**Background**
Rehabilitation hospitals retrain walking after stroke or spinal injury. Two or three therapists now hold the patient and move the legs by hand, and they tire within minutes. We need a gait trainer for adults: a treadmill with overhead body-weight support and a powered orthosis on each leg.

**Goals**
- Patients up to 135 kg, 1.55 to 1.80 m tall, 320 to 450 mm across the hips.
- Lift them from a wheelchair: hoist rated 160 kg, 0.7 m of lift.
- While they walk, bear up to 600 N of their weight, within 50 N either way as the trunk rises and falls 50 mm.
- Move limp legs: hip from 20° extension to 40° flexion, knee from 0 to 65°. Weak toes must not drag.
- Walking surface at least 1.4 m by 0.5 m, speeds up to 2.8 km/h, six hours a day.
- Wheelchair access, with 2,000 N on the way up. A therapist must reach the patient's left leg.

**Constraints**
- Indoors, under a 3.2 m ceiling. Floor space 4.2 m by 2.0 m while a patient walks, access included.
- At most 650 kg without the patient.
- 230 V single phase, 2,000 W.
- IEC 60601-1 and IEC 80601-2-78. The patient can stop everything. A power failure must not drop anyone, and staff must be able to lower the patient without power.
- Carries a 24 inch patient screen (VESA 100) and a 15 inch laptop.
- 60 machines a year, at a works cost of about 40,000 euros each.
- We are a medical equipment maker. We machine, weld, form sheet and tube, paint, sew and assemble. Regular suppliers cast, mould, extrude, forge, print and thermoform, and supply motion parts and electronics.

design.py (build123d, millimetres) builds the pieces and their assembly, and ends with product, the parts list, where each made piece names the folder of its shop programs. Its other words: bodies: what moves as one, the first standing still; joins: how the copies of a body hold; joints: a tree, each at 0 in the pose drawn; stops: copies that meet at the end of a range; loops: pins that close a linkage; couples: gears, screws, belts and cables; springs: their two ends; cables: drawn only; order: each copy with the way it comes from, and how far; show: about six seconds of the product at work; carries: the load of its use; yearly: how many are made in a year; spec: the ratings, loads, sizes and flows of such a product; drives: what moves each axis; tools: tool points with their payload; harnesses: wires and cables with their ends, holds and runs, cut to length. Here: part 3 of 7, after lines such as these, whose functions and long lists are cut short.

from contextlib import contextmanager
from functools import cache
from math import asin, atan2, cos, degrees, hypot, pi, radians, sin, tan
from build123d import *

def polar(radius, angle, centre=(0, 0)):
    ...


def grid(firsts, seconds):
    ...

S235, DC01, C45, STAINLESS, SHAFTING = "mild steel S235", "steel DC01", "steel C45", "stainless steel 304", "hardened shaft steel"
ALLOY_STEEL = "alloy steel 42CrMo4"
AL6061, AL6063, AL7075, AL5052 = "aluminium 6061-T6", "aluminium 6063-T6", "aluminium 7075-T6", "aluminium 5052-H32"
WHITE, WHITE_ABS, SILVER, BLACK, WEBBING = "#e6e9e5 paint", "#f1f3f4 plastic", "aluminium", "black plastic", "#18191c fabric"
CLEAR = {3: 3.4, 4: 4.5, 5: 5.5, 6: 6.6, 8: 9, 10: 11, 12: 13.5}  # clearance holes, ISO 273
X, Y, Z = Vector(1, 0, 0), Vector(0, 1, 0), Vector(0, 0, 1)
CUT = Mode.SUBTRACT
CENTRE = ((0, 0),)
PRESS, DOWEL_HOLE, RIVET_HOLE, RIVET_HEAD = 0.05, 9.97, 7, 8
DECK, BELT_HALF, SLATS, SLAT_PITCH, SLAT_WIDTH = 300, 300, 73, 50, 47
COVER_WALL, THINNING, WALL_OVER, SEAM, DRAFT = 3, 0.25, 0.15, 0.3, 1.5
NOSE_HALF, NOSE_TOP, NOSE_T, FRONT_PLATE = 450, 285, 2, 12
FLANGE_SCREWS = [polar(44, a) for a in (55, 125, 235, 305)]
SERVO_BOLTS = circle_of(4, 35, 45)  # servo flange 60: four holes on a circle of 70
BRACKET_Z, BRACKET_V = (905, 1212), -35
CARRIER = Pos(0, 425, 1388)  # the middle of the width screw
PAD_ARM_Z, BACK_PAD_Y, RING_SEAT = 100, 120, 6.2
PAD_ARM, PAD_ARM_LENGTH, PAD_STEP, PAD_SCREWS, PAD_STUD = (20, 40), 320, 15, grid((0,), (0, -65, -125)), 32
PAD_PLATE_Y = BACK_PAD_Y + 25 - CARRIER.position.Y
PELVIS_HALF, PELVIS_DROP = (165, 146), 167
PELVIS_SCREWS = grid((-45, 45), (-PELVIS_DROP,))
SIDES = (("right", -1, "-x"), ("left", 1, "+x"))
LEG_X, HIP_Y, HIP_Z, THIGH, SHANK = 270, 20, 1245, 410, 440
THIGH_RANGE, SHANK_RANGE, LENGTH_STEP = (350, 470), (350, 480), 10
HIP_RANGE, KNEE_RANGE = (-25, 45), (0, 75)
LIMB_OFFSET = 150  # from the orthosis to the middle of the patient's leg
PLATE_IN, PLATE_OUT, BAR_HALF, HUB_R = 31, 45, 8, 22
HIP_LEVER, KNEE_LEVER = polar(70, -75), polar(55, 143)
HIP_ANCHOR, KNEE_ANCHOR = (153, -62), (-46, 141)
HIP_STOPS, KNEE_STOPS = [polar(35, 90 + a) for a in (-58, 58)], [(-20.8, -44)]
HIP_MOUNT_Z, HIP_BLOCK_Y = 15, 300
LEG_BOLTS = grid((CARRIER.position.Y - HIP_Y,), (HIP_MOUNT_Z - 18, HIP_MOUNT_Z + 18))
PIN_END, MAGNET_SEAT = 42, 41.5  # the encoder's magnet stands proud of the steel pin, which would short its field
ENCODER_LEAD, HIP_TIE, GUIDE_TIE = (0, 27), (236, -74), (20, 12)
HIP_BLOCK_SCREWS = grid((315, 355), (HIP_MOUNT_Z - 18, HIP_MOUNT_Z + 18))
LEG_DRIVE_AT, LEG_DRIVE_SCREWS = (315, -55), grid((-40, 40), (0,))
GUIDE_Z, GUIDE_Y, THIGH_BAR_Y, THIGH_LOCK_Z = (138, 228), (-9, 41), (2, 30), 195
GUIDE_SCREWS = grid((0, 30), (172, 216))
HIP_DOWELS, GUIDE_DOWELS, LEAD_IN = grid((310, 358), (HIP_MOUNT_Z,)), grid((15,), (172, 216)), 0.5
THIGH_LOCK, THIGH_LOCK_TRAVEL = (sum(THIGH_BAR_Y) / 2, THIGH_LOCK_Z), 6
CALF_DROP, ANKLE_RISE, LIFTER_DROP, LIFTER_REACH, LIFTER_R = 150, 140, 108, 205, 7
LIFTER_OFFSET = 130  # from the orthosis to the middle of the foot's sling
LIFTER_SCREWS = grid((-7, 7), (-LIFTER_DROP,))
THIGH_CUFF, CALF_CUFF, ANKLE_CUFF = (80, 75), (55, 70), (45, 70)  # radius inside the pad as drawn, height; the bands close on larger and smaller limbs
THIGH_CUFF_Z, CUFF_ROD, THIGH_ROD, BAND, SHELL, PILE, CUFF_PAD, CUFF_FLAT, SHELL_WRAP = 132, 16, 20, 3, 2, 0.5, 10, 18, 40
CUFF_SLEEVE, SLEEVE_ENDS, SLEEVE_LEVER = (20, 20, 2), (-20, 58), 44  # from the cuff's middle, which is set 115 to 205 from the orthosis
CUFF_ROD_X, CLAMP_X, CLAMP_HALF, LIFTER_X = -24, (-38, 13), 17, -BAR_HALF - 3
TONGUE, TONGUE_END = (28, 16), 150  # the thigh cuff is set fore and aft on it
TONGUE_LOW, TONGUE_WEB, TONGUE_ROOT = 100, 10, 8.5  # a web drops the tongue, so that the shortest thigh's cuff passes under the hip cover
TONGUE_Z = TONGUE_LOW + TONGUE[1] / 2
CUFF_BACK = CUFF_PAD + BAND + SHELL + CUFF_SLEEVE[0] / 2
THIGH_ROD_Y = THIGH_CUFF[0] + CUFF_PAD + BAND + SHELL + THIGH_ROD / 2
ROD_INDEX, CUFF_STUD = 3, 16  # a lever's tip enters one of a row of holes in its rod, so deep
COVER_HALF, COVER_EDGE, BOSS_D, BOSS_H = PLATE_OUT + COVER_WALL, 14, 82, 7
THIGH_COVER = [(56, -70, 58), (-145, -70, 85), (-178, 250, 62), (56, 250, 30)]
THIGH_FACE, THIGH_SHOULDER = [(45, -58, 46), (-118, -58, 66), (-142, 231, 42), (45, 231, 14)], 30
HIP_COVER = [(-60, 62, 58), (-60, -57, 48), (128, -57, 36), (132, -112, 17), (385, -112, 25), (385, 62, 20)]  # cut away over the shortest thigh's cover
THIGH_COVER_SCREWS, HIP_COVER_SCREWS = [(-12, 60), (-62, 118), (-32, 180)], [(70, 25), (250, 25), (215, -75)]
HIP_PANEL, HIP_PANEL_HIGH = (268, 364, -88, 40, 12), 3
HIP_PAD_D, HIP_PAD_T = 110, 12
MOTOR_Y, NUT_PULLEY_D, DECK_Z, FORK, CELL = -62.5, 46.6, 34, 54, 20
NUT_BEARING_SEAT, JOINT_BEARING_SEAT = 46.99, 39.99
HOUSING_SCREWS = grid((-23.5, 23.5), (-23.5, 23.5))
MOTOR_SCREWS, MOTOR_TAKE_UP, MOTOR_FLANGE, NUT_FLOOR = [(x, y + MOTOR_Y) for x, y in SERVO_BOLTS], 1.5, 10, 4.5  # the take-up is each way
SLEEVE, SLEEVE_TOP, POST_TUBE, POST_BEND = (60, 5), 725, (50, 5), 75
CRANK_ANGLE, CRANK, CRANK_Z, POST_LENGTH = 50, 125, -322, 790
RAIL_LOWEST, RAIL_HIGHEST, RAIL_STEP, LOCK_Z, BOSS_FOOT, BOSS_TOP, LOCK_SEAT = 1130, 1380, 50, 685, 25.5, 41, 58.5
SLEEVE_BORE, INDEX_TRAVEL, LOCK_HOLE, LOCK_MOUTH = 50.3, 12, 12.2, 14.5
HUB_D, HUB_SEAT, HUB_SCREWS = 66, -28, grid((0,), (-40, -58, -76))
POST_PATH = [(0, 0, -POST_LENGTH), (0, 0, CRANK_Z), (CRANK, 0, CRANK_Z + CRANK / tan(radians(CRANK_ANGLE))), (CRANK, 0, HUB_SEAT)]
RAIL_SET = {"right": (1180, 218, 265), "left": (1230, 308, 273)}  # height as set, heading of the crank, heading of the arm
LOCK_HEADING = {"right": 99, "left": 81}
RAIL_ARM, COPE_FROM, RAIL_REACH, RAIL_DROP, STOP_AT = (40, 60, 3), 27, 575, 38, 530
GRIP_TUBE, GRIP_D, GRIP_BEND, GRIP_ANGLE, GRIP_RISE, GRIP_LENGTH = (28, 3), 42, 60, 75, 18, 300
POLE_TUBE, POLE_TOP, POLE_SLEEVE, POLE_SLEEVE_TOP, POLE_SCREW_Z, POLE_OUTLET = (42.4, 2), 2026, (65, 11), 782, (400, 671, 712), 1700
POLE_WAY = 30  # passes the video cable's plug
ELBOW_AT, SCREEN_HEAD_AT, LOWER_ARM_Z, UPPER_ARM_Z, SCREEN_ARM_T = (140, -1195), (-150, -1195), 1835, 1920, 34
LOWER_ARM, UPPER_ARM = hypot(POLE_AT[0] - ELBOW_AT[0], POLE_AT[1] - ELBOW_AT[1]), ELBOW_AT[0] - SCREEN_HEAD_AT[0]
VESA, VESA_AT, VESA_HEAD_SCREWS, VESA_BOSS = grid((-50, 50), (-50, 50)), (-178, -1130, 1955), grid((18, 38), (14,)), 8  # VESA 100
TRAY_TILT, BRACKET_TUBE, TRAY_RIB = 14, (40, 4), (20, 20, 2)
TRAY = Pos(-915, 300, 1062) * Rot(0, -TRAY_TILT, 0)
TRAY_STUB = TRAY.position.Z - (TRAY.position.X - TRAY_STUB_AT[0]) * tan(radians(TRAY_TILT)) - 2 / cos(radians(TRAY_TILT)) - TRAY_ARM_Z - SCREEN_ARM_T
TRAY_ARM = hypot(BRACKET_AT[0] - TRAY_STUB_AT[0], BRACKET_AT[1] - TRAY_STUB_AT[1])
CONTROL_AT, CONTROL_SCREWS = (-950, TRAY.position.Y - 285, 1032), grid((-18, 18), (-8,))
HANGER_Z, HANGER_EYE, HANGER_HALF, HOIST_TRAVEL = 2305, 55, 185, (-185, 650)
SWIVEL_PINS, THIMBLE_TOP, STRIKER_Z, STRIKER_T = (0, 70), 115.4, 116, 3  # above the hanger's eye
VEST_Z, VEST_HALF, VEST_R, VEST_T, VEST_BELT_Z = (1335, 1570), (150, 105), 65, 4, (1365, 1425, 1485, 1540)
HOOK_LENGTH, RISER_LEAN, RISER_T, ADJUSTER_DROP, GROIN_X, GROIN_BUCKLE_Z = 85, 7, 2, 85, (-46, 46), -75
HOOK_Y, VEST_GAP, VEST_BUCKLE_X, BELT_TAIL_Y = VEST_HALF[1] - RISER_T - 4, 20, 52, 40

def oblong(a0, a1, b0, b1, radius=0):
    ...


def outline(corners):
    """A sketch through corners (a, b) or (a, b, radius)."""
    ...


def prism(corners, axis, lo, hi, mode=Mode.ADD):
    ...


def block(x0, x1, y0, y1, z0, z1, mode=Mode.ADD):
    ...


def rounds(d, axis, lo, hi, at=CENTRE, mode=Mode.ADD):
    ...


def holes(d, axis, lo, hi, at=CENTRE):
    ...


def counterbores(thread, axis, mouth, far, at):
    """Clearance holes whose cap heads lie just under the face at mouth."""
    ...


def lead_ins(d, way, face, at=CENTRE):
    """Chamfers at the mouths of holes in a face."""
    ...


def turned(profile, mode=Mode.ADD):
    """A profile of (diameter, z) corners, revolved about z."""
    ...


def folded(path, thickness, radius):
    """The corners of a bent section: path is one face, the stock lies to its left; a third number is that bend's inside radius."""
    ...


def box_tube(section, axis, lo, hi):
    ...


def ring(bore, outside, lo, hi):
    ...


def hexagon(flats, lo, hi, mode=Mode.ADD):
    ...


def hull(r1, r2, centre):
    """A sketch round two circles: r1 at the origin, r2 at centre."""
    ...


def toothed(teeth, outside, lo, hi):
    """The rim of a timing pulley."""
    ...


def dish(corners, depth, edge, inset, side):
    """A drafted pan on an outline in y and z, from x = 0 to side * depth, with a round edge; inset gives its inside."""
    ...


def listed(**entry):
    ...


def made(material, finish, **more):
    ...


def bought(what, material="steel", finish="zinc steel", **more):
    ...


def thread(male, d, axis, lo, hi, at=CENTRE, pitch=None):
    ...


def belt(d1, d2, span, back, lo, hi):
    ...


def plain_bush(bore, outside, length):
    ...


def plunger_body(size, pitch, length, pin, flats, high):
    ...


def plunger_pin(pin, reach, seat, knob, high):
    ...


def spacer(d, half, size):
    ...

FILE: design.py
@bought("spoked handwheel 100, bore 12, with handle", "bakelite", BLACK, grams=150, threads=thread(False, 6, "y", -14, -6, [(0, 9)]))
def make_handwheel():
    with BuildPart() as part:
        turned([(74, 16, 6), (100, 16, 6), (100, 30, 6), (74, 30, 6)])
        rounds(28, "z", 0, 27)
        with Locations((0, 0, 23)), PolarLocations(26, 3, 90):
            Box(30, 10, 6)
        with Locations((*polar(43, 150), 50)):
            Cylinder(8, 46)
        holes(12, "z", 0, 27)
        holes(6, "y", -14, 0, [(0, 9)])
    return part.part


def clamping_lever(size, stud, reach):
    with BuildPart() as part:
        turned([(0, -stud), (size, -stud), (size, 0), (1.8 * size, 0), (1.8 * size, 2.6 * size, 2), (0, 2.6 * size)])
        prism([(0, 1.4 * size), (reach, 2.4 * size, 1.5), (reach, 3.2 * size, 1.5), (0, 2.5 * size)], "y", -0.7 * size, 0.7 * size)
    return part.part


@bought("clamping lever M8 x 32", "zinc", BLACK, grams=63, threads=thread(True, 8, "z", 0, -PAD_STUD))
def make_pad_lever():
    return clamping_lever(8, PAD_STUD, 60)


@made(AL6061, SILVER)
def make_back_pad_arm():
    """A flat bar in a broached way, so that it can't turn; the lever's tip enters one of its holes."""
    side, half = -PAD_ARM[0] / 2, PAD_ARM[1] / 2
    with BuildPart() as part:
        block(side, -side, 0, PAD_ARM_LENGTH, -half, half)
        holes(6, "y", 0, 22, PAD_SCREWS[:1])
        holes(8.1, "x", side, side + ROD_INDEX, [(-PAD_PLATE_Y - PAD_STEP * k, 0) for k in range(7)])
    return part.part


@made(AL6061, SILVER)
def make_back_pad_spine():  # takes the pelvis strap's pull up to the arm
    with BuildPart() as part:
        block(-PAD_ARM[0] / 2, PAD_ARM[0] / 2, 0, PAD_ARM[1], -140, -PAD_ARM[1] / 2)
        holes(6, "y", 0, 22, PAD_SCREWS[1:])
    return part.part


@made(AL5052, "black paint")
def make_back_pad_plate():
    with BuildPart() as part:
        prism(oblong(-90, 90, -140, 60, 30), "y", -5, 0)
        prism(oblong(-60, 60, -PELVIS_DROP - 20, 0, 10), "y", -5, 0)
        holes(CLEAR[6], "y", -5, 0, PAD_SCREWS)
        holes(5, "y", -5, 0, PELVIS_SCREWS)
    return part.part


@made("foam", WEBBING)
def make_back_pad():
    with BuildPart() as part:
        prism(oblong(-90, 90, -140, 60, 30), "y", -25, -5)
        holes(16, "y", -25, -5, PAD_SCREWS)
    return part.part


@made("fabric", WEBBING, flexible=True)
def make_pelvis_strap():
    """Holds the pelvis against the back pad, so that the patient's hips stay on the orthoses' axis."""
    with BuildPart() as part:
        add(wrap(*PELVIS_HALF, 95, 2, 38, 120))
        holes(CLEAR[5], "y", 0, 2 * PELVIS_HALF[1], [(x, 0) for x, _ in PELVIS_SCREWS])
    return part.part


@made(AL5052, "black paint")
def make_strap_keeper():
    with BuildPart() as part:
        prism(oblong(-60, 60, -PELVIS_DROP - 19, -PELVIS_DROP + 19, 8), "y", 2, 5)
        holes(CLEAR[5], "y", 2, 5, PELVIS_SCREWS)
    return part.part


# ---------------------------------------------------------------- leg actuator: a belt turns the ball nut, the screw moves in and out
@made(AL7075, SILVER)
def make_actuator_housing():
    with BuildPart() as part:
        prism(oblong(-30, 30, -30, 30, 3), "z", -10, DECK_Z)
        holes(36, "z", -10, 10)
        holes(NUT_BEARING_SEAT, "z", 10, DECK_Z)  # two bearings 6005
        holes(5, "z", DECK_Z - 18, DECK_Z, HOUSING_SCREWS)
        holes(DOWEL_HOLE, "x", -30, 30)
        lead_ins(NUT_BEARING_SEAT, "+z", DECK_Z)
        for _, s, out in SIDES:
            lead_ins(DOWEL_HOLE, out, s * 30)
    return part.part


@made(AL7075, SILVER)
def make_motor_plate():
    """The motor slides in slots to tighten the belt; its nuts lie in pockets that keep them from turning."""
    def slot(x, y, half, ends, radius, floor):
        prism(oblong(x - half, x + half, y - ends - MOTOR_TAKE_UP, y + ends + MOTOR_TAKE_UP, radius), "z", floor, 10, CUT)

    with BuildPart() as part:
        prism(oblong(-30.5, 30.5, MOTOR_Y - 33, 30, 3), "z", 0, 10)
        holes(41, "z", 0, 10)
        counterbores(5, "z", 10, 0, HOUSING_SCREWS)
        slot(0, MOTOR_Y, 25.1, 25.1, 25.1, 0)
        for x, y in MOTOR_SCREWS:
            slot(x, y, 2.75, 2.75, 2.75, 0)
            slot(x, y, 4.1, 4.7, 3.1, NUT_FLOOR)
    return part.part


@made(C45, "blackened steel", threads=thread(False, 18, "z", 6, 18, pitch=1) + thread(True, 25, "z", 57, 66, pitch=1.5))
def make_nut_sleeve():
    with BuildPart() as part:
        turned([(18, 6), (31, 6), (31, 10), (25.01, 10), (25.01, DECK_Z - 1), (25, DECK_Z), (25, 53), (22.6, 53), (22.6, 56), (25, 56), (25, 65), (23, 66), (14, 66), (14, 21), (18, 21)])
    return part.part


def race(bore, outside):
    with BuildPart() as part:
        ring(bore, outside, 0, 12)
    return part.part


@listed(bought="BEARING 6005")
def make_nut_bearing_outer():
    return race(32, 47)


@listed(bought="BEARING 6005")
def make_nut_bearing_inner():
    return race(25, 32)


@listed(bought="BEARING 6203")
def make_joint_bearing_outer():
    return race(24.4, 40)


@listed(bought="BEARING 6203")
def make_joint_bearing_inner():
    return race(17, 24.4)


# The nut's nose, the screw's end and the load cell's stud carry the motor's torque both ways: all three go in with strong thread lock.
BALL_SCREW = "ball screw and nut 12 x 5 with wipers, nose M18x1, thread 132 long, 6.6 kN"


@bought(BALL_SCREW, finish="grey steel", grams=90, threads=thread(True, 18, "z", 6, 16, pitch=1))
def make_ball_nut():
    with BuildPart() as part:
        turned([(12.05, -26), (24, -26), (24, 6), (18, 6), (18, 16), (12.05, 16)])
    return part.part


@bought(BALL_SCREW, finish="bright steel", grams=100, threads=thread(True, 8, "z", 0, -10))
def make_ball_screw():
    with BuildPart() as part:
        turned([(0, -10), (8, -10), (8, 0), (12, 0), (12, 132), (0, 132)])
    return part.part


@bought("in-line load cell 3 kN, M10 stud and M8 hole", "stainless steel", "bright steel", grams=65, threads=thread(True, 10, "z", 0, -14) + thread(False, 8, "z", CELL, CELL - 13))
def make_load_cell():
    with BuildPart() as part:
        turned([(0, -14), (10, -14), (10, 0), (24, 0), (24, CELL), (8, CELL), (8, CELL - 13), (0, CELL - 13)])
    return part.part


@made(AL7075, SILVER)
def make_rod_fork():
    with BuildPart() as part:
        prism(oblong(-16, 16, -10, FORK, 2), "y", -10, 10)
        prism(oblong(-BAR_HALF - 0.5, BAR_HALF + 0.5, -20, FORK - 16, 4.5), "y", -10, 10, CUT)
        holes(DOWEL_HOLE, "x", -16, 16)
        lead_ins(DOWEL_HOLE, "+x", 16)
        holes(10, "z", FORK - 17, FORK)
    return part.part


def actuator_pulley(bore, hub_from, flanges):
    with BuildPart() as part:
        toothed(30, NUT_PULLEY_D, 46, 57)
        for z in flanges:
            rounds(51, "z", z, z + 1)
        rounds(31, "z", hub_from, 45)
        holes(bore, "z", DECK_Z, 66)
        holes(6, "x", 0, 25, [(0, 50)])
    return part.part


@bought("timing pulley HTD 5M, 30 teeth, 9 mm belt, bore 25", "aluminium", SILVER, grams=50, threads=thread(False, 6, "x", 21, 12.5, [(0, 50)]))
def make_nut_pulley():
    return actuator_pulley(25, DECK_Z, (45, 57))


@bought("timing pulley HTD 5M, 30 teeth, 9 mm belt, bore 14", "aluminium", SILVER, grams=60, threads=thread(False, 6, "x", 21, 7, [(0, 50)]))
def make_motor_pulley():
    return actuator_pulley(14, 39, (45,))  # one flange: the belt slides on here


@bought("lock nut KM5, M25x1.5, self-locking", finish="blackened steel", grams=28, threads=thread(False, 25, "z", 0, 7, pitch=1.5))
def make_sleeve_nut():
    with BuildPart() as part:
        ring(25, 38, 0, 7)
        with PolarLocations(19, 4):
            Box(4, 5, 20, mode=CUT)
    return part.part


@bought("timing belt HTD 5M, 9 wide, endless, 275 long", "rubber", "black rubber", grams=9, flexible=True)
def make_actuator_belt():
    with BuildPart() as part:
        belt(NUT_PULLEY_D, NUT_PULLEY_D, MOTOR_Y, 1.7, 47, 56)
    return part.part


LEG_MOTOR = "servo motor 48 V 200 W, flange 60, 0.64 N m rated, 1.9 N m peak, 4500 rpm, with encoder"


@bought(LEG_MOTOR, finish="black paint", grams=860)
def make_leg_motor():
    with BuildPart() as part:
        prism(oblong(-30, 30, -30, 30, 4), "z", -MOTOR_FLANGE, 0)
        prism(oblong(-29, 29, -29, 29, 12), "z", -80, -MOTOR_FLANGE)
        holes(11, "z", -80, -MOTOR_FLANGE, SERVO_BOLTS)  # a key reaches the screws along the corners
        rounds(50, "z", 0, 3)
        block(-16, -4, -39, -29, -80, -72)  # cable outlet
        holes(14, "z", -60, 3)
        holes(CLEAR[5], "z", -MOTOR_FLANGE, 0, SERVO_BOLTS)
    return part.part


@bought(LEG_MOTOR, finish="bright steel", grams=100)
def make_leg_motor_shaft():
    with BuildPart() as part:
        rounds(14, "z", -60, 26)
        block(6, 7, -5, 5, 8, 26, CUT)
    return part.part


# ---------------------------------------------------------------- leg links
@bought("wrapped bush, PTFE lined, 10 x 12 x 12", finish="grey steel", grams=3)
def make_pin_bush():
    return plain_bush(10, 12, 12)


def joint_seat(s, anchor, stop_pins, block_screws, dowels, cover_screws):
    """What hip and knee plates share; s is the side, and the plate at +x carries the encoder."""
    inner, outer = s * PLATE_IN, s * PLATE_OUT
    holes(JOINT_BEARING_SEAT, "x", inner, inner + s * 12)  # bearing 6203, pressed in
    holes(32, "x", inner, outer)
    holes(12, "x", inner, outer, [anchor])
    holes(8.02, "x", inner, outer, dowels)
    for d, at in ((JOINT_BEARING_SEAT, CENTRE), (12, [anchor]), (8.02, dowels)):
        lead_ins(d, "-x" if s > 0 else "+x", inner, at)
    counterbores(5, "x", outer, inner, stop_pins)
    counterbores(6, "x", outer, inner, block_screws)
    holes(5, "x", inner, outer, cover_screws)
    if s > 0:
        holes(3, "x", inner, outer, grid((-25, 25), (0,)))
        holes(9, "x", inner, outer, [ENCODER_LEAD])


def dowel_seats(at):
    """In both faces of a spacer block, right through."""
    for _, s, out in SIDES:
        holes(7.98, "x", s * PLATE_IN, 0, at)
        lead_ins(7.98, out, s * PLATE_IN, at)


def hip_plate(s):
    with BuildPart() as part:
        prism([(-44, 45, 36), (-44, -41, 36), (145, -41, 48), (145, -94, 4), (368, -94, 8), (368, 45, 8)], "x", s * PLATE_IN, s * PLATE_OUT)
        prism([(50, 12, 10), (50, -16, 10), (150, -16, 20), (195, -50, 10), (255, -50, 10), (255, 12, 10)], "x", s * PLATE_IN, s * PLATE_OUT, CUT)
        joint_seat(s, HIP_ANCHOR, HIP_STOPS, HIP_BLOCK_SCREWS, HIP_DOWELS, HIP_COVER_SCREWS)
        if s < 0:
            counterbores(5, "x", -PLATE_OUT, -PLATE_IN, [(LEG_DRIVE_AT[0] + y, LEG_DRIVE_AT[1]) for y, _ in LEG_DRIVE_SCREWS])
    return part.part


@made(AL7075, SILVER)
def make_hip_encoder_plate():
    return hip_plate(1)


@made(AL7075, SILVER)
def make_hip_plate():
    return hip_plate(-1)


def knee_plate(s):
    with BuildPart() as part:
        prism([(GUIDE_Y[1], -30, 25), (-36, -60, 12), (-74, 110, 20), (-74, 155, 15), (-15, GUIDE_Z[1], 8), (GUIDE_Y[1], GUIDE_Z[1], 8)], "x", s * PLATE_IN, s * PLATE_OUT)
        prism([(25, 75, 10), (-42, 75, 10), (-15, 150, 10), (25, 150, 10)], "x", s * PLATE_IN, s * PLATE_OUT, CUT)
        joint_seat(s, KNEE_ANCHOR, KNEE_STOPS, GUIDE_SCREWS, GUIDE_DOWELS, THIGH_COVER_SCREWS)
        holes(18, "x", s * PLATE_IN, s * PLATE_OUT, [THIGH_LOCK])
    return part.part


@made(AL7075, SILVER)
def make_knee_encoder_plate():
    return knee_plate(1)


@made(AL7075, SILVER)
def make_knee_plate():
    return knee_plate(-1)

@made(AL7075, SILVER)
def make_hip_block():
    mount = CARRIER.position.Y - HIP_Y
    with BuildPart() as part:
        prism(oblong(HIP_BLOCK_Y, mount + 20, HIP_MOUNT_Z - 30, HIP_MOUNT_Z + 30, 3), "x", -PLATE_IN, PLATE_IN)
        holes(CLEAR[10], "x", -PLATE_IN, PLATE_IN, LEG_BOLTS)
        for s in (-1, 1):
            holes(14, "x", s * PLATE_IN, s * (PLATE_IN - RING_SEAT), LEG_BOLTS)
            holes(6, "x", s * PLATE_IN, s * 11, HIP_BLOCK_SCREWS)
        dowel_seats(HIP_DOWELS)
    return part.part


@listed(bought="ISO7089 M10")
def make_leg_bolt_washer():
    with BuildPart() as part:
        ring(10.5, 20, 0, 2)
    return part.part


@made(ALLOY_STEEL, "blackened steel")
def make_joint_stop():
    return spacer(12, PLATE_IN, 5)


@made(C45, "bright steel", threads=thread(True, 22, "z", -17, -9, pitch=1))
def make_joint_pin():
    """The link is pressed on and drawn against the collar by a nut."""
    journal, seat = 17.01, 22 + PRESS
    with BuildPart() as part:
        turned([(0, -43), (16, -43), (journal, -42.5), (journal, -PLATE_IN), (20.5, -PLATE_IN), (20.5, -17), (22, -16), (22, -9), (20.5, -9), (20.5, -6.5), (22, -6.5), (seat, -5.5), (seat, BAR_HALF),
                (34, BAR_HALF), (34, 20), (21, 20), (21, PLATE_IN), (journal, PLATE_IN), (journal, PIN_END - LEAD_IN), (16, PIN_END), (6.1, PIN_END), (6.1, MAGNET_SEAT), (0, MAGNET_SEAT)])
    return part.part


@bought("slotted lock nut M22x1, 34 x 8, self-locking", finish="blackened steel", grams=28, threads=thread(False, 22, "z", 0, 8, pitch=1))
def make_joint_pin_nut():
    with BuildPart() as part:
        ring(22, 34, 0, 8)
        with PolarLocations(17, 4):
            Box(4, 4, 20, mode=CUT)
    return part.part


@listed(bought="MAGNET 6x3")
def make_encoder_magnet():  # magnetised across its diameter
    with BuildPart() as part:
        rounds(6, "z", 0, 3)
    return part.part


@bought("absolute magnetic joint encoder, 14 bit, flat case 62, with leads", "aluminium", BLACK, grams=25)
def make_joint_encoder():
    with BuildPart() as part:
        rounds(62, "x", 0, 6)
        counterbores(3, "x", 6, 0, grid((-25, 25), (0,)))
    return part.part


def index_track(face, inward, drops):
    """A groove whose ends stop the plunger's pin, with a hole for each length."""
    prism(oblong(-3, 3, -max(drops) - 2.55, -min(drops) + 2.55, 2.55), "y", face, face + 2 * inward, CUT)
    holes(5.1, "y", face, face + 8 * inward, grid((0,), [-d for d in drops]))


def link_bores(lever):
    for d, at in ((22, CENTRE), (12, [lever])):
        holes(d, "x", -BAR_HALF, BAR_HALF, at)
        lead_ins(d, "+x", BAR_HALF, at)


@made(AL7075, SILVER)
def make_thigh_bar():
    front, rear = THIGH_BAR_Y
    with BuildPart() as part:
        prism([(-HUB_R, 0), (front, -80, 30), (front, -312, 3), (rear, -312, 3), (rear, -30, 20), (HUB_R, 0)], "x", -BAR_HALF, BAR_HALF)
        rounds(2 * HUB_R, "x", -BAR_HALF, BAR_HALF)
        with Locations(Rot(sum(HIP_RANGE) / 2, 0, 0) * Pos(0, 0, 21)):  # the finger between the two stops
            Box(2 * BAR_HALF, 14, 42)
        fillet([e for e in part.edges().filter_by(Axis.X) if 15 < e.center().Z < HUB_R], 5.5)
        link_bores(HIP_LEVER)
        y, levels = THIGH_LOCK[0], [THIGH_LOCK_Z - length for length in range(THIGH_RANGE[0], THIGH_RANGE[1] + 1, LENGTH_STEP)]
        for s in (-1, 1):  # the groove's ends stop the drawn pin; either face may be the outer one
            prism(oblong(y - 3.5, y + 3.5, levels[-1] - 3.05, levels[0] + 3.05, 3.05), "x", s * BAR_HALF, s * (BAR_HALF - 3), CUT)
        holes(6.1, "x", -BAR_HALF, BAR_HALF, grid((y,), levels))
    return part.part


def guide_blank():
    (front, back), (foot, top) = GUIDE_Y, GUIDE_Z
    web, high = back - TONGUE_WEB, TONGUE_LOW + TONGUE[1]
    with BuildPart(mode=Mode.PRIVATE) as blank:
        prism([(front, top), (front, foot), (web, foot, TONGUE_ROOT), (web, TONGUE_LOW), (TONGUE_END, TONGUE_LOW), (TONGUE_END, high), (back, high, TONGUE_ROOT), (back, top)], "x", -PLATE_IN, PLATE_IN)
    return blank.part


@made(AL7075, SILVER)
def make_thigh_guide():
    back, top = GUIDE_Y[1], GUIDE_Z[1]
    with BuildPart() as part:
        add(guide_blank())
        for s in (-1, 1):
            prism([(s * TONGUE[0] / 2, back, TONGUE_ROOT), (s * PLATE_OUT, back), (s * PLATE_OUT, TONGUE_END), (s * TONGUE[0] / 2, TONGUE_END)], "z", TONGUE_LOW, top, CUT)
        block(-BAR_HALF - 0.05, BAR_HALF + 0.05, THIGH_BAR_Y[0] - 0.05, THIGH_BAR_Y[1] + 0.05, TONGUE_LOW, top, CUT)
        holes(6.1, "z", TONGUE_LOW, TONGUE_LOW + ROD_INDEX, [(0, THIGH_ROD_Y + LENGTH_STEP * k) for k in range(-2, 4)])
        holes(8, "y", THIGH_BAR_Y[1], GUIDE_Y[1], [(0, THIGH_LOCK_Z)])
        holes(12, "x", -PLATE_IN, PLATE_IN, [THIGH_LOCK])
        for s in (-1, 1):
            holes(6, "x", s * PLATE_IN, s * 12, GUIDE_SCREWS)
        dowel_seats(GUIDE_DOWELS)
    return part.part


THIGH_PLUNGER = "index plunger M12x1.5 with long body, hardened pin 6 x 9, travel 6"


@bought(THIGH_PLUNGER, grams=34, threads=thread(True, 12, "z", 0, -22, pitch=1.5))
def make_thigh_lock():
    return plunger_body(12, 1.5, 22, 6, 14, 24)


@bought(THIGH_PLUNGER, finish="chrome", grams=22)
def make_thigh_lock_pin():
    return plunger_pin(6, PLATE_IN, 24, 22, 20)


@bought("set screw M8 x 12 with an acetal tip and a locking patch", grams=3, threads=thread(True, 8, "z", 2, 12))
def make_pressure_screw():  # takes the play out of the thigh bar
    with BuildPart() as part:
        turned([(0, 0), (5.5, 0), (5.5, 1.5), (8, 2), (8, 12), (0, 12)])
        hexagon(4, 8.5, 12, CUT)
    return part.part


LENGTH_LOCK = "miniature index plunger M10x1, thread 10 long, extended pin 5 x 7.6, travel 5"


@bought(LENGTH_LOCK, grams=9, threads=thread(True, 10, "z", 0, -10, pitch=1))
def make_length_lock():
    return plunger_body(10, 1, 10, 5, 12, 5)


@bought(LENGTH_LOCK, finish="chrome", grams=12)
def make_length_lock_pin():
    return plunger_pin(5, 17.6, 5, 20, 16.5)


@made(AL7075, SILVER)
def make_shank_bar():
    with BuildPart() as part:
        prism(oblong(-14, 14, ANKLE_RISE - SHANK_RANGE[1] - 18, 0, 3), "x", -BAR_HALF, BAR_HALF)
        extrude(Plane.YZ * hull(HUB_R - 2, 11, KNEE_LEVER), amount=BAR_HALF, both=True)
        fillet([e for e in part.edges().filter_by(Axis.X) if -HUB_R < e.center().Z < 0 and abs(abs(e.center().Y) - 14) < 0.01], 5.5)
        link_bores(KNEE_LEVER)
        holes(5, "x", -BAR_HALF, BAR_HALF, LIFTER_SCREWS)
        index_track(-14, 1, [length - ANKLE_RISE for length in range(SHANK_RANGE[0], SHANK_RANGE[1] + 1, LENGTH_STEP)])
    return part.part


# ---------------------------------------------------------------- leg covers
def joint_boss(s, inset):
    foot = BOSS_D / 2 - inset * tan(pi / 8)
    with Locations(Location((s * (COVER_HALF - inset), 0, 0), (0, s * 90, 0))):
        Cone(foot, foot - BOSS_H, BOSS_H, align=(Align.CENTER, Align.CENTER, Align.MIN))


def hip_pan(s, inset):
    with BuildPart(mode=Mode.PRIVATE) as pan:
        add(dish(HIP_COVER, COVER_HALF, COVER_EDGE, inset, s))
        with BuildSketch(Plane.YZ.offset(s * (COVER_HALF - inset))):  # a raised panel over the drive
            add(outline(oblong(*HIP_PANEL)))
            offset(amount=-inset * tan(pi / 8))
        extrude(amount=s * HIP_PANEL_HIGH, taper=45)
        joint_boss(s, inset)
    return pan.part


def thigh_section(s, inset, angle):
    """The shoulder turns from the rim (0 degrees) to the flat face (90), and is widest at the front."""
    left = cos(radians(angle))
    with BuildSketch(Plane.YZ.offset(s * (COVER_HALF - THIGH_SHOULDER + (THIGH_SHOULDER - inset) * sin(radians(angle)))), mode=Mode.PRIVATE) as section:
        add(outline([[b + (a - b) * left for a, b in zip(rim, face)] for rim, face in zip(THIGH_COVER, THIGH_FACE)]))
        if angle < 90:
            offset(amount=-max(inset, THINNING) * left ** 0.7)
    return section.sketch


def thigh_pan(s, inset):
    with BuildPart(mode=Mode.PRIVATE) as pan:
        loft([thigh_section(s, inset, angle) for angle in (0, 25, 50, 70, 90)])
        extrude(thigh_section(s, inset, 0), amount=s * (THIGH_SHOULDER - COVER_HALF), taper=-DRAFT)
        joint_boss(s, inset)
    return pan.part


def drive_cover(pan, s, screws):
    """A formed half shell with a round boss over the joint."""
    add(pan(s, 0))
    add(pan(s, COVER_WALL), mode=CUT)
    split(bisect_by=Plane.YZ.offset(s * SEAM), keep=Keep.TOP if s > 0 else Keep.BOTTOM)
    holes(5.5, "x", s * PLATE_OUT, s * COVER_HALF, screws)


def thigh_cover(s):
    with BuildPart() as part:
        drive_cover(thigh_pan, s, THIGH_COVER_SCREWS)
        block(0, s * 27, -190, -60, -80, 45, CUT)  # lever
        block(0, s * 11, -60, 70, -80, 10, CUT)  # shank
        block(0, s * 11, -4, 34, 235, 260, CUT)  # thigh bar
        block(0, s * 28, 20, 60, 226, 260, CUT)  # cables
        block(0, s * (TONGUE[0] / 2 + 2), 45, 70, TONGUE_LOW - 3, TONGUE_LOW + TONGUE[1] + 3, CUT)  # the thigh cuff's tongue
        holes(24, "x", s * 40, s * COVER_HALF, [THIGH_LOCK])
        holes(12, "x", s * PLATE_OUT, s * COVER_HALF, [KNEE_ANCHOR])
    return part.part


@made("ABS", WHITE_ABS)
def make_left_thigh_cover_half():
    return thigh_cover(1)


@made("ABS", WHITE_ABS)
def make_right_thigh_cover_half():
    return thigh_cover(-1)


def hip_cover(s):
    with BuildPart() as part:
        drive_cover(hip_pan, s, HIP_COVER_SCREWS)
        block(0, s * 20, -70, 100, -120, 0, CUT)  # thigh bar
        block(0, s * 34, 95, 160, -120, -50, CUT)  # actuator
        block(0, s * (PLATE_IN + 1), 375, 390, -80, HIP_MOUNT_Z + 31, CUT)  # hip block and supply cable
        if s > 0:
            block(0, 32, 222, 256, -120, -100, CUT)  # knee cables
    return part.part


@made("ABS", WHITE_ABS)
def make_left_hip_cover_half():
    return hip_cover(1)


@made("ABS", WHITE_ABS)
def make_right_hip_cover_half():
    return hip_cover(-1)


@bought("upholstered pelvis pad 110 x 12, self-adhesive", "foam", WEBBING, grams=15)
def make_hip_pad():
    with BuildPart() as part:
        turned([(0, 0), (HIP_PAD_D, 0, 2), (HIP_PAD_D, HIP_PAD_T, 8), (0, HIP_PAD_T)])
    return part.part


@bought("ribbed blanking plug 24", "LDPE", WHITE_ABS, grams=1)
def make_cover_plug():  # closes the length lock's hole on the patient's side
    with BuildPart() as part:
        turned([(0, 1), (27, 1, 0.8), (27, 0), (24.1, 0), (24.1, -COVER_WALL), (21, -COVER_WALL), (21, 0), (0, 0)])
    return part.part


# ---------------------------------------------------------------- cuffs and foot lifters
def cuff_clamp(lock):
    with BuildPart() as part:
        prism(oblong(*CLAMP_X, -25, 22, 5), "z", -CLAMP_HALF, CLAMP_HALF)
        block(-BAR_HALF - 0.05, BAR_HALF + 0.05, -14.05, 14.05, -CLAMP_HALF, CLAMP_HALF, CUT)
        with Locations((CUFF_ROD_X, 0, 0)):  # the square way takes the cuff's torque
            Box(CUFF_ROD + 0.1, 50, CUFF_ROD + 0.1, mode=CUT)
        holes(6, "z", -CLAMP_HALF, CLAMP_HALF, [(CUFF_ROD_X, 0)])  # the lever goes in from below on either leg
        holes(lock, "y", -25, -14)
    return part.part


@made(AL6061, SILVER)
def make_calf_clamp():
    return cuff_clamp(6)


@made(AL6061, SILVER)
def make_ankle_slider():
    return cuff_clamp(10)


@made(AL6061, SILVER)
def make_thigh_slider():
    """Its origin is in the tongue's middle, under the cuff's rod."""
    rod = THIGH_CUFF_Z - TONGUE_Z
    with BuildPart() as part:
        prism(oblong(-22, 22, -18, rod + 16, 5), "y", -18, 20)
        Box(TONGUE[0] + 0.1, 50, TONGUE[1] + 0.1, mode=CUT)
        holes(THIGH_ROD + 0.1, "x", -22, 22, [(0, rod)])
        holes(6, "y", 0, 20, [(0, rod)])
        holes(6, "z", -18, 0)
    return part.part


@bought("clamping lever M6 x 16", "zinc", "chrome", grams=30, threads=thread(True, 6, "z", 0, -CUFF_STUD))
def make_cuff_lever():
    return clamping_lever(6, CUFF_STUD, 45)


def bent_tube(points, radius, d, wall=0):
    with BuildPart() as part:
        with BuildLine() as path:
            FilletPolyline(*points, radius=radius)
        with BuildSketch(Plane(points[0], z_dir=Vector(points[1]) - Vector(points[0]))):
            Circle(d / 2)
            if wall:
                Circle(d / 2 - wall, mode=CUT)
        sweep(path=path.wire())
    return part.part


CUFF_ROD_PATH = [(CUFF_ROD_X, -125, 0), (CUFF_ROD_X, 0, 0), (-LIMB_OFFSET - 45, 0, 0)]


@made(STAINLESS, "chrome")
def make_shank_cuff_rod():
    """Bright-drawn square bar, h11: its straight legs keep that size, and slide in broached ways."""
    half = CUFF_ROD / 2
    with BuildPart() as part:
        with BuildLine() as path:
            FilletPolyline(*CUFF_ROD_PATH, radius=2 * CUFF_ROD)
        with BuildSketch(Plane(CUFF_ROD_PATH[0], x_dir=X, z_dir=Y)):
            Rectangle(CUFF_ROD, CUFF_ROD)
        sweep(path=path.wire())
        for s in (-1, 1):
            holes(6.1, "z", s * (half - ROD_INDEX), s * half, [(CUFF_ROD_X, -ANKLE_CUFF[0] - CUFF_BACK - LENGTH_STEP * k) for k in range(-1, 5)])
    return part.part


@made(STAINLESS, "black paint")
def make_cuff_sleeve():
    """Slides across on the square rod and sets the step width."""
    with BuildPart() as part:
        box_tube(CUFF_SLEEVE, "x", *SLEEVE_ENDS)
        Box(2 * SLEEVE_ENDS[1], CUFF_ROD + 0.1, CUFF_ROD + 0.1, mode=CUT)
        holes(CLEAR[6], "y", 0, CUFF_SLEEVE[0], [(SLEEVE_LEVER, 0)])
    return part.part


@made(STAINLESS, "black paint")
def make_cuff_boss():
    with BuildPart() as part:
        ring(6, 12, 0, 10)
    return part.part


@made(STAINLESS, "chrome")
def make_thigh_cuff_rod():
    with BuildPart() as part:
        rounds(THIGH_ROD, "x", -LIMB_OFFSET - 25, 32)
        holes(6.1, "y", THIGH_ROD / 2 - ROD_INDEX, THIGH_ROD / 2, [(LENGTH_STEP * k, 0) for k in range(-4, 2)])
    return part.part


def cuff_shell(radius, height):
    """A shallow trough behind the limb, with flared edges: only the band closes round it."""
    back = radius + CUFF_PAD + BAND + SHELL
    run = (back - CUFF_FLAT) * tan(radians(SHELL_WRAP / 2))
    half = [polar(run + 12, -SHELL_WRAP, (CUFF_FLAT + run, back)), (CUFF_FLAT + run, back)]
    with BuildPart() as part:
        prism(folded(half + [(-x, y) for x, y in half[::-1]], SHELL, back - SHELL - CUFF_FLAT), "z", -height / 2 + 5, height / 2 - 5)
    return part.part


def cuff_pad(radius, height):
    half = radius + CUFF_PAD
    with BuildPart() as part:
        prism(folded([(half, 2), (half, half), (-half, half), (-half, 2)], CUFF_PAD, radius - CUFF_FLAT), "z", -height / 2, height / 2)
    return part.part


def band(half_x, half_y, radius, thickness, lo, hi, gap):
    """A strap round the trunk, by its inside sizes; its ends stop at gap on each side of the front."""
    prism(folded([(-gap, -half_y), (-half_x, -half_y), (-half_x, half_y), (half_x, half_y), (half_x, -half_y), (gap, -half_y)], thickness, radius), "z", lo, hi)


def wrap(half_x, half_y, radius, thickness, height, tail):
    """Back-to-back hook-and-loop tape, by its inside sizes: it laps itself by a quarter turn and ends in a pointed tail."""
    lap = thickness + PILE
    with BuildPart() as part:
        prism(folded([(tail, -half_y - lap), (-half_x, -half_y - lap), (-half_x, half_y), (half_x, half_y), (half_x, -half_y), (lap - half_x, -half_y, radius - lap), (lap - half_x, 0)],
                     thickness, radius), "z", -height / 2, height / 2)
        for s in (-1, 1):
            prism([(tail, s * 3), (tail, s * height / 2), (tail - 0.7 * height, s * height / 2)], "y", -half_y - lap, -half_y - lap - thickness, CUT)
    return part.part


def cuff_band(radius, height, tail):
    return wrap(radius + CUFF_PAD, radius + CUFF_PAD, radius + CUFF_PAD - CUFF_FLAT, BAND, height, tail)


@made(STAINLESS, "black paint")
def make_thigh_cuff_shell():
    return cuff_shell(*THIGH_CUFF)


@made(STAINLESS, "black paint")
def make_calf_cuff_shell():
    return cuff_shell(*CALF_CUFF)


@made(STAINLESS, "black paint")
def make_ankle_cuff_shell():
    return cuff_shell(*ANKLE_CUFF)


@made("fabric", WEBBING, flexible=True)
def make_thigh_cuff_band():
    return cuff_band(*THIGH_CUFF, 98)


@made("fabric", WEBBING, flexible=True)
def make_calf_cuff_band():
    return cuff_band(*CALF_CUFF, 85)


@made("fabric", WEBBING, flexible=True)
def make_ankle_cuff_band():
    return cuff_band(*ANKLE_CUFF, 125)


@made("foam", WEBBING, flexible=True)
def make_thigh_cuff_pad():
    return cuff_pad(*THIGH_CUFF)


@made("foam", WEBBING, flexible=True)
def make_calf_cuff_pad():
    return cuff_pad(*CALF_CUFF)


@made("foam", WEBBING, flexible=True)
def make_ankle_cuff_pad():
    return cuff_pad(*ANKLE_CUFF)


@made(AL6061, SILVER)
def make_lifter_arm():
    with BuildPart() as part:
        block(-6, 6, -LIFTER_REACH - 16, 24, -12.5, 12.5)
        block(-6, -3, -14.05, 14.05, -12.5, 12.5, CUT)  # keys it to the shank bar
        holes(6, "y", -LIFTER_REACH - 16, -LIFTER_REACH)
        holes(CLEAR[5], "x", -6, 6, [(y, 0) for y, _ in LIFTER_SCREWS])
        holes(2 * LIFTER_R + 0.05, "x", -6, 6, [(-LIFTER_REACH, 0)])
    return part.part


@made(STAINLESS, "chrome")
def make_lifter_bar():
    with BuildPart() as part:
        rounds(2 * LIFTER_R, "x", -LIFTER_OFFSET - 75, BAR_HALF)
    return part.part


@made("fabric", WEBBING, flexible=True)
def make_lifter_strap():
    r = LIFTER_R
    with BuildPart() as part:
        prism(folded([(6 - r, -195), (6 - r, -248, 3), (-r, -248, 3), (-r, r), (r, r), (r, -110)], 1.5, r), "x", -19, 19)
    return part.part


@bought("side-release buckle for 38 mm webbing, with a ladder lock", "acetal", BLACK, grams=18)
def make_buckle():
    with BuildPart() as part:
        prism(oblong(-23, 23, -32, 32, 6), "y", -10, 0)
        for z in (-23, 23):
            block(-19.5, 19.5, -10, 0, z - 2, z + 2, CUT)
        holes(16, "y", -10, 0, grid((-26, 26), (0,)))
        block(-21, 21, -8, -2, -18, 18, CUT)
    return part.part


@bought("foot lifter spring 14 x 100, 1 N/mm, with webbing eyes", "stainless steel", "chrome", grams=35)
def make_lifter_spring():
    with BuildPart() as part:
        ring(10, 14, -80, -20)
        for s, z, across, along in ((1, 0, "y", "x"), (-1, -100, "x", "y")):
            half = [(6, -21), (23, -8), (23, 2), (20, 2), (20, -7), (5, -17)]
            prism([(a, z + s * b) for a, b in half + [(-a, b) for a, b in half[::-1]]], across, -1, 1)
            rounds(5.9, along, -23, 23, [(0, z)])
    return part.part


@made("fabric", WEBBING, flexible=True)
def make_toe_sling():
    """Each end is wound round a spring's eye and sewn back on itself."""
    half = [(50.9, -30, 0), (50.9, -14, 3), (45, -3, 3), (45, 3, 3), (51, 3, 3), (51, -63, 30)]
    with BuildPart() as part:
        prism(folded(half + [(-x, z, r) for x, z, r in half[::-1]], 1.5, 30), "y", -12.5, 12.5)
    return part.part


# ---------------------------------------------------------------- handrails
def foot_flange(sleeve, bore):
    with BuildPart() as part:
        turned([(bore, 0), (110, 0), (110, 22), (sleeve + 12, 42), (sleeve + 0.4, 42), (sleeve + 0.4, 20), (bore, 20)])
        holes(CLEAR[6], "z", 0, 42, FLANGE_SCREWS)
        holes(11, "z", 20, 42, FLANGE_SCREWS)
    return part.part


@made(S235, WHITE)
def make_rail_flange():
    return foot_flange(SLEEVE[0], 24)


@made(S235, WHITE)
def make_rail_sleeve():
    """Its bore is honed after welding."""
    with BuildPart() as part:
        ring(SLEEVE_BORE, SLEEVE[0], 20, SLEEVE_TOP - DECK)
        holes(16.25, "x", -30, 0, [(0, LOCK_Z - DECK)])
        holes(30.25, "x", 0, 30, [(0, LOCK_Z - DECK)])
    return part.part


@made(S235, WHITE)
def make_lever_boss():
    with BuildPart() as part:
        ring(8, 16, BOSS_FOOT, BOSS_TOP - 3)
    return part.part


@made(S235, WHITE)
def make_lock_boss():
    with BuildPart() as part:
        ring(20, 30, BOSS_FOOT, LOCK_SEAT)
    return part.part


RAIL_LOCK = "index plunger M20x1.5, hardened pin 12, travel 12, with rest position"


@bought(RAIL_LOCK, grams=66, threads=thread(True, 20, "z", -1, -33, pitch=1.5))
def make_rail_lock():
    return plunger_body(20, 1.5, 33, 12, 22, 10)


@bought(RAIL_LOCK, finish=BLACK, grams=66)
def make_rail_lock_pin():
    return plunger_pin(12, 45, 10, 33, 32)


@bought("clamping lever M8 x 16, long handle", "zinc", "chrome", grams=110, threads=thread(True, 8, "z", 0, -16))
def make_rail_lever():
    return clamping_lever(8, 16, 150)


@made(STAINLESS, "chrome")
def make_rail_post():
    """The lock's pin holds its height and heading; the lever takes out the play. It has holes for either side."""
    with BuildPart() as part:
        add(bent_tube(POST_PATH, POST_BEND, *POST_TUBE))
        for side, (_, crank, heading) in RAIL_SET.items():
            with Locations(Rot(0, 0, LOCK_HEADING[side] - crank)):
                with Locations(*facing("+x", POST_TUBE[0] / 2, [(0, LOCK_Z - height) for height in range(RAIL_LOWEST, RAIL_HIGHEST + 1, RAIL_STEP)])):
                    CounterSinkHole(LOCK_HOLE / 2, LOCK_MOUTH / 2, depth=2 * POST_TUBE[1], counter_sink_angle=90)
            with Locations(Pos(CRANK, 0, 0) * Rot(0, 0, heading - crank)):
                holes(8.1, "x", -26, 0, HUB_SCREWS)  # the hub's screws enter these and carry its torque
    return part.part


@bought("split ribbed rubber bung 40 x 15 with a hole that grips a 4.5 cable", "rubber", "black rubber", grams=22)
def make_post_bung():
    with BuildPart() as part:
        ring(4.6, POST_TUBE[0] - 2 * POST_TUBE[1] + 0.1, 0, 15)
        block(0, POST_TUBE[0] / 2, -0.2, 0.2, 0, 15, CUT)
    return part.part


@made(S235, WHITE)
def make_rail_hub():
    with BuildPart() as part:
        turned([(0, 16), (HUB_D - 6, 16), (HUB_D, 13), (HUB_D, -88), (POST_TUBE[0] + 0.2, -88), (POST_TUBE[0] + 0.2, HUB_SEAT), (25, HUB_SEAT), (25, 0), (0, 0)])
        holes(8, "x", -HUB_D / 2, 0, HUB_SCREWS)
        holes(16, "x", 0, HUB_D / 2, [(0, -19)])  # cable way
    return part.part


@made(S235, WHITE)
def make_rail_arm():
    with BuildPart() as part:
        box_tube(RAIL_ARM, "x", COPE_FROM, RAIL_REACH)
        holes(HUB_D, "z", -30, 30)  # coped to the hub, and welded all round
        holes(12, "z", -30, 0, grid((STOP_AT - 30, STOP_AT + 30), (0,)))
        holes(20, "z", 0, 30, [(STOP_AT, 0)])
        holes(CLEAR[4], "z", 0, 30, grid((STOP_AT - 30, STOP_AT + 30), (0,)))
    return part.part


@made(S235, WHITE)
def make_rail_arm_end():
    with BuildPart() as part:
        prism(oblong(-20, 20, -30, 30, 4.5), "x", 0, 5)
    return part.part


def grip_path(start, length):
    return [(start, 0, 0), (95, 0, 0), (*polar(length, GRIP_ANGLE, (95, 0)), 0)]


@made(S235, "black paint")
def make_grip_tube():
    return bent_tube(grip_path(0, GRIP_LENGTH), GRIP_BEND, *GRIP_TUBE)


@bought("foam grip hose 28 x 42, 360 long", "foam", "#2b2d2f rubber", grams=35, flexible=True)
def make_grip_foam():
    return bent_tube(grip_path(8, GRIP_LENGTH), GRIP_BEND, GRIP_D, (GRIP_D - GRIP_TUBE[0]) / 2 - 0.1)


@bought("domed tube plug 28 x 3, ribbed, head 42", "LDPE", BLACK, grams=10)
def make_grip_plug():
    with BuildPart() as part:
        turned([(0, -15), (22.1, -15), (22.1, 0), (GRIP_D, 0), (GRIP_D, 12, 11), (0, 12)])
    return part.part


STOP_UNIT = "emergency stop palm switch, latching mushroom 94, 2 NC 24 V 3 A, with screw terminals"


@bought(STOP_UNIT, "PC", "#e8c51c plastic", grams=240, threads=thread(False, 4, "z", 0, 10, grid((-30, 30), (0,))))
def make_emergency_stop():
    with BuildPart() as part:
        prism(oblong(-42.5, 42.5, -42.5, 42.5, 12), "z", 0, 48)
        block(-43, 43, -43, 43, 27.6, 28.4, CUT)  # the seam between base and lid
        prism(oblong(-41.5, 41.5, -41.5, 41.5, 11), "z", 27.6, 28.4)
        rounds(80, "z", 48, 60)
        holes(8, "z", 38, 48, grid((-33, 33), (-33, 33)))  # the lid's screws
        holes(4, "z", 0, 10, grid((-30, 30), (0,)))
    return part.part


@bought(STOP_UNIT, "PC", "#d8231c plastic", grams=60)
def make_emergency_stop_button():
    with BuildPart() as part:
        turned([(0, 60), (94, 60), (94, 102, 40), (0, 102)])
    return part.part


# ---------------------------------------------------------------- screen and laptop
@made(AL6061, SILVER)
def make_pole_flange():
    return foot_flange(POLE_SLEEVE[0], POLE_WAY)


@made(AL6061, SILVER)
def make_pole_sleeve():
    with BuildPart() as part:
        ring(POLE_SLEEVE[0] - 2 * POLE_SLEEVE[1], POLE_SLEEVE[0], 20, POLE_SLEEVE_TOP - NOSE_TOP)
        holes(8, "y", -33, 0, [(0, z - NOSE_TOP) for z in POLE_SCREW_Z])
    return part.part


@made(STAINLESS, "chrome")
def make_screen_pole():
    with BuildPart() as part:
        ring(POLE_TUBE[0] - 2 * POLE_TUBE[1], POLE_TUBE[0], 20, POLE_TOP - NOSE_TOP)
        holes(POLE_WAY, "y", -22, 0, [(0, POLE_OUTLET - NOSE_TOP)])
    return part.part


@bought("glue-in end cap for tube 42.4 x 2", "stainless steel", "chrome", grams=30)
def make_pole_cap():
    bore = POLE_TUBE[0] - 2 * POLE_TUBE[1] - 0.3
    with BuildPart() as part:
        turned([(0, 1), (bore - 3, 1), (bore - 3, -10), (bore, -10), (bore, 0), (POLE_TUBE[0], 0), (POLE_TUBE[0], 3, 2), (0, 3)])
    return part.part


@bought("clamping lever M8 x 25, short handle", "zinc", "chrome", grams=50, threads=thread(True, 8, "z", 0, -25))
def make_pole_lever():
    return clamping_lever(8, 25, 50)


def swing_arm(length, post, pin):
    """Held on its post by a set screw."""
    with BuildPart() as part:
        block(0, length, -14, 14, 0, SCREEN_ARM_T)
        rounds(max(post + 22, 46), "z", 0, SCREEN_ARM_T)
        rounds(46, "z", 0, SCREEN_ARM_T, [(length, 0)])
        fillet([e for e in part.edges().filter_by(Axis.Z) if abs(abs(e.center().Y) - 14) < 0.01], 12)
        holes(post, "z", 0, SCREEN_ARM_T)
        holes(pin, "z", 0, SCREEN_ARM_T, [(length, 0)])
        if post > pin:
            holes(8, "x", -40, 0, [(0, SCREEN_ARM_T / 2)])
    return part.part


@made(AL6061, SILVER)
def make_lower_screen_arm():
    return swing_arm(LOWER_ARM, 43, CLEAR[8])


@made(AL6061, SILVER)
def make_upper_screen_arm():
    return swing_arm(UPPER_ARM, CLEAR[8], CLEAR[8])


@made(AL6061, "grey steel")
def make_screen_elbow():
    half = (UPPER_ARM_Z - LOWER_ARM_Z - SCREEN_ARM_T) / 2
    with BuildPart() as part:
        turned([(0, -half), (30, -half), (30, 8 - half), (40, 14 - half), (40, half), (0, half)])
        for s in (-1, 1):
            holes(8, "z", s * half, s * (half - 21))
    return part.part


@made(AL6061, SILVER)
def make_screen_head():
    face = VESA_AT[1] - 3 - VESA_BOSS - SCREEN_HEAD_AT[1]
    with BuildPart() as part:
        prism([(-23, -22, 20), (23, -22, 20), (16, face), (-16, face)], "z", 0, 32)
        holes(8, "z", 0, 26)
        holes(5, "y", face, face - 18, grid((-10, 10), (15,)))
    return part.part


@made(AL5052, SILVER)
def make_screen_plate():
    with BuildPart() as part:
        prism(oblong(-59, 59, -59, 59, 5), "y", -3, 0)
        holes(CLEAR[4], "y", -3, 0, VESA)
        holes(CLEAR[5], "y", -3, 0, VESA_HEAD_SCREWS)
    return part.part


@made(AL6061, SILVER)
def make_screen_boss():
    with BuildPart() as part:
        prism(oblong(-44, 44, -44, 44, 6), "y", -3 - VESA_BOSS / 2, -3)
        prism(oblong(-28, 44, -34, 34, 6), "y", -3 - VESA_BOSS, -3)
        holes(CLEAR[5], "y", -3 - VESA_BOSS, -3, VESA_HEAD_SCREWS)
    return part.part


@bought("domed cover cap 40 x 10, self-adhesive", "ABS", "chrome", grams=8)
def make_knuckle_cap():
    with BuildPart() as part:
        turned([(0, 0), (40, 0), (32, 10, 14), (0, 10)])
    return part.part


@bought("24 inch monitor 24 V 25 W, VESA 100", "ABS", "#3a3c39 plastic", grams=3100, threads=thread(False, 4, "y", 0, 10, VESA))
def make_screen():
    with BuildPart() as part:
        prism(oblong(-272, 272, -162, 162, 5), "y", 0, 36)
        block(-115, 200, 0, 18, -162, -92, CUT)  # socket bay
        block(-45, 45, 0, 4, -35, 35, CUT)
        block(-262, 262, 35, 36, -145, 152, CUT)
        holes(4, "y", 0, 10, VESA)
    return part.part


@made(AL6061, SILVER)
def make_bracket_end():
    with BuildPart() as part:
        prism([(-38, 0), (-38, -14), (-27, -14, 5), (-27, BRACKET_V - 27, 27), (27, BRACKET_V - 27, 27), (27, -14, 5), (38, -14), (38, 0)], "z", -15, 15)
        holes(40.1, "z", -5, 15, [(0, BRACKET_V)])
        holes(CLEAR[6], "y", -14, 0, grid((-28, 28), (0,)))
        holes(12, "y", -70, -10, grid((-28, 28), (0,)))
    return part.part


@made(AL6063, SILVER)
def make_bracket_post():
    with BuildPart() as part:
        ring(BRACKET_TUBE[0] - 2 * BRACKET_TUBE[1], BRACKET_TUBE[0], BRACKET_Z[0] - 5, BRACKET_Z[1] + 5)
    return part.part


@made(AL6061, SILVER)
def make_tray_arm():
    return swing_arm(TRAY_ARM, 40.2, CLEAR[8])


@made(S235, WHITE)
def make_tray_stub():
    slope = 20 * tan(radians(TRAY_TILT))
    with BuildPart() as part:
        prism([(-20, 0), (20, 0), (20, TRAY_STUB + slope), (-20, TRAY_STUB - slope)], "y", -20, 20)
        holes(8, "z", 0, 26)
    return part.part


@made(DC01, WHITE)
def make_laptop_tray():
    with BuildPart() as part:
        prism(folded([(-255, 14), (-255, -2), (0, -2)], 2, 2), "y", -285, 195)
    return part.part


@made(S235, WHITE)
def make_tray_rib():
    with BuildPart() as part:
        box_tube(TRAY_RIB, "y", -100, 100)
    return part.part


@bought("15 inch laptop, 20 V 65 W", "ABS", "#55585c plastic", grams=1900)
def make_laptop():
    with BuildPart() as part:
        prism(oblong(-251, -6, -180, 180, 8), "z", 0, 18)
        with Locations((-90, 0, 18)), GridLocations(20, 21, 5, 15):
            Box(16, 17, 3)
        block(-235, -165, -50, 50, 17, 18, CUT)
        with Locations(Pos(-12, 0, 14) * Rot(0, 30, 0) * Pos(0, 0, 112)):
            Box(7, 360, 224)
            with Locations((-3.5, 0, 6)):
                Box(2, 340, 185, mode=CUT)
    return part.part


@bought("hand control for the hoist, 24 V, four buttons", "ABS", WHITE_ABS, grams=180, threads=thread(False, 4, "y", 0, -10, CONTROL_SCREWS))
def make_hand_control():
    with BuildPart() as part:
        prism(oblong(-35, 35, -60, 60, 8), "y", -32, 0)
        rounds(14, "y", -34, -32, grid((-15, 15), (5, 32)))
        holes(4, "y", -10, 0, CONTROL_SCREWS)
    return part.part


@made(DC01, WHITE)
def make_control_tab():
    """Hangs from the tray's edge."""
    def under_tray(x):
        return x, TRAY.position.Z - CONTROL_AT[2] - (TRAY.position.X - CONTROL_AT[0] - x) * tan(radians(TRAY_TILT)) - 2 / cos(radians(TRAY_TILT))
    with BuildPart() as part:
        prism([(-30, -20, 5), (30, -20, 5), under_tray(30), under_tray(-30)], "y", 0, 2)
        holes(CLEAR[4], "y", 0, 2, CONTROL_SCREWS)
    return part.part


# ---------------------------------------------------------------- hanger and vest
@made(STAINLESS, "bright steel")
def make_hanger_beam():
    low = HANGER_HALF - 4 / cos(radians(RISER_LEAN))
    high = low + 30 * tan(radians(RISER_LEAN))
    with BuildPart() as part:
        prism([(-low, 0), (low, 0), (high, 30), (0, HANGER_EYE + 25, 40), (-high, 30)], "y", -4, 4)
        holes(8.1, "y", -4, 4, [(0, HANGER_EYE)])
    return part.part

@bought("jaw and jaw swivel 8, 20 kN", "stainless steel", "chrome", grams=260, threads=thread(False, 8, "y", -4.5, -14.5, grid((0,), SWIVEL_PINS)))
def make_rope_swivel():
    with BuildPart() as part:
        rounds(20, "z", SWIVEL_PINS[0] + 33, SWIVEL_PINS[1] - 33)
        for z, s in zip(SWIVEL_PINS, (1, -1)):
            prism([(-11, z - s * 11, 11), (11, z - s * 11, 11), (11, z + s * 33), (-11, z + s * 33)], "y", -14.5, 14.5)
            block(-11, 11, -4.5, 4.5, z - s * 11, z + s * 25, CUT)
        holes(8, "y", -14.5, 0, grid((0,), SWIVEL_PINS))
        holes(8.5, "y", 0, 14.5, grid((0,), SWIVEL_PINS))
    return part.part


@bought("closed thimble for the spliced eye of a 6 mm rope", "stainless steel", "chrome", grams=30)
def make_rope_thimble():  # hangs on the swivel's upper pin
    with BuildPart() as part:
        middle = Plane.XZ * Pos(0, SWIVEL_PINS[1] + 3.9)
        extrude(middle * hull(13.5, 8, (0, 33.5)), amount=3.5, both=True)
        extrude(middle * hull(7.9, 2, (0, 18)), amount=3.5, both=True, mode=CUT)
    return part.part


@made(S235, "zinc steel")
def make_striker_disc():  # trips the limit switch; the spliced eye passes through its bore
    with BuildPart() as part:
        ring(36, 100, STRIKER_Z, STRIKER_Z + STRIKER_T)
    return part.part


@made(S235, "zinc steel")
def make_striker_leg():  # both pins of the swivel hold it
    with BuildPart() as part:
        prism(folded([(40, STRIKER_Z), (14.5, STRIKER_Z), (14.5, -11)], STRIKER_T, 3), "x", -12, 12)
        holes(8.5, "y", 14.5, 14.5 + STRIKER_T, grid((0,), SWIVEL_PINS))
    return part.part


@made(STAINLESS, "bright steel")
def make_hanger_yoke():
    with BuildPart() as part:
        prism([(-HOOK_Y - 18, -14, 14), (HOOK_Y + 18, -14, 14), (HOOK_Y + 18, 22, 14), (0, 40, 30), (-HOOK_Y - 18, 22, 14)], "x", -4, 4)
        holes(8.1, "x", -4, 4, grid((-HOOK_Y, HOOK_Y), (0,)))
    return part.part


@bought("webbing shackle 8 x 85, 12 kN", "stainless steel", "chrome", grams=95, threads=thread(False, 8, "x", -5, -15))
def make_shackle():
    with BuildPart() as part:
        with BuildLine(Plane.XZ) as path:
            FilletPolyline((10, -6), (10, -20), (34, -HOOK_LENGTH), (-34, -HOOK_LENGTH), (-10, -20), (-10, -6), radius=9)
        with BuildSketch(Plane.XY.offset(-6)), Locations((10, 0)):
            Circle(3.95)
        sweep(path=path.wire())
        for s, d in ((-1, 8), (1, 8.5)):
            rounds(18, "x", s * 5, s * 15)
            holes(d, "x", s * 5, s * 15)
    return part.part


@made("fabric", WEBBING, flexible=True)
def make_riser_strap():
    """A closed eye round a shackle's bar: leg and tail weave together over the adjuster's middle bar. Its foot is sewn inside the vest."""
    def weave(face, foot, crown):
        return [(face + out, z - ADJUSTER_DROP, radius) for out, z, radius in ((0, -10, foot), (7.3, -5, crown), (7.3, 5, crown), (0, 10, foot))]

    with BuildPart() as part:
        prism(folded([(3.8, -ADJUSTER_DROP - 80), *weave(3.8, 4.2, 2), (3.8, -50), (-4, -12), (-4, 4), (4, 4), *weave(4, 2, 4.2)[::-1], (4, VEST_Z[1] - 120 - HANGER_Z + HOOK_LENGTH)], RISER_T, 4), "x", -19, 19)
    return part.part
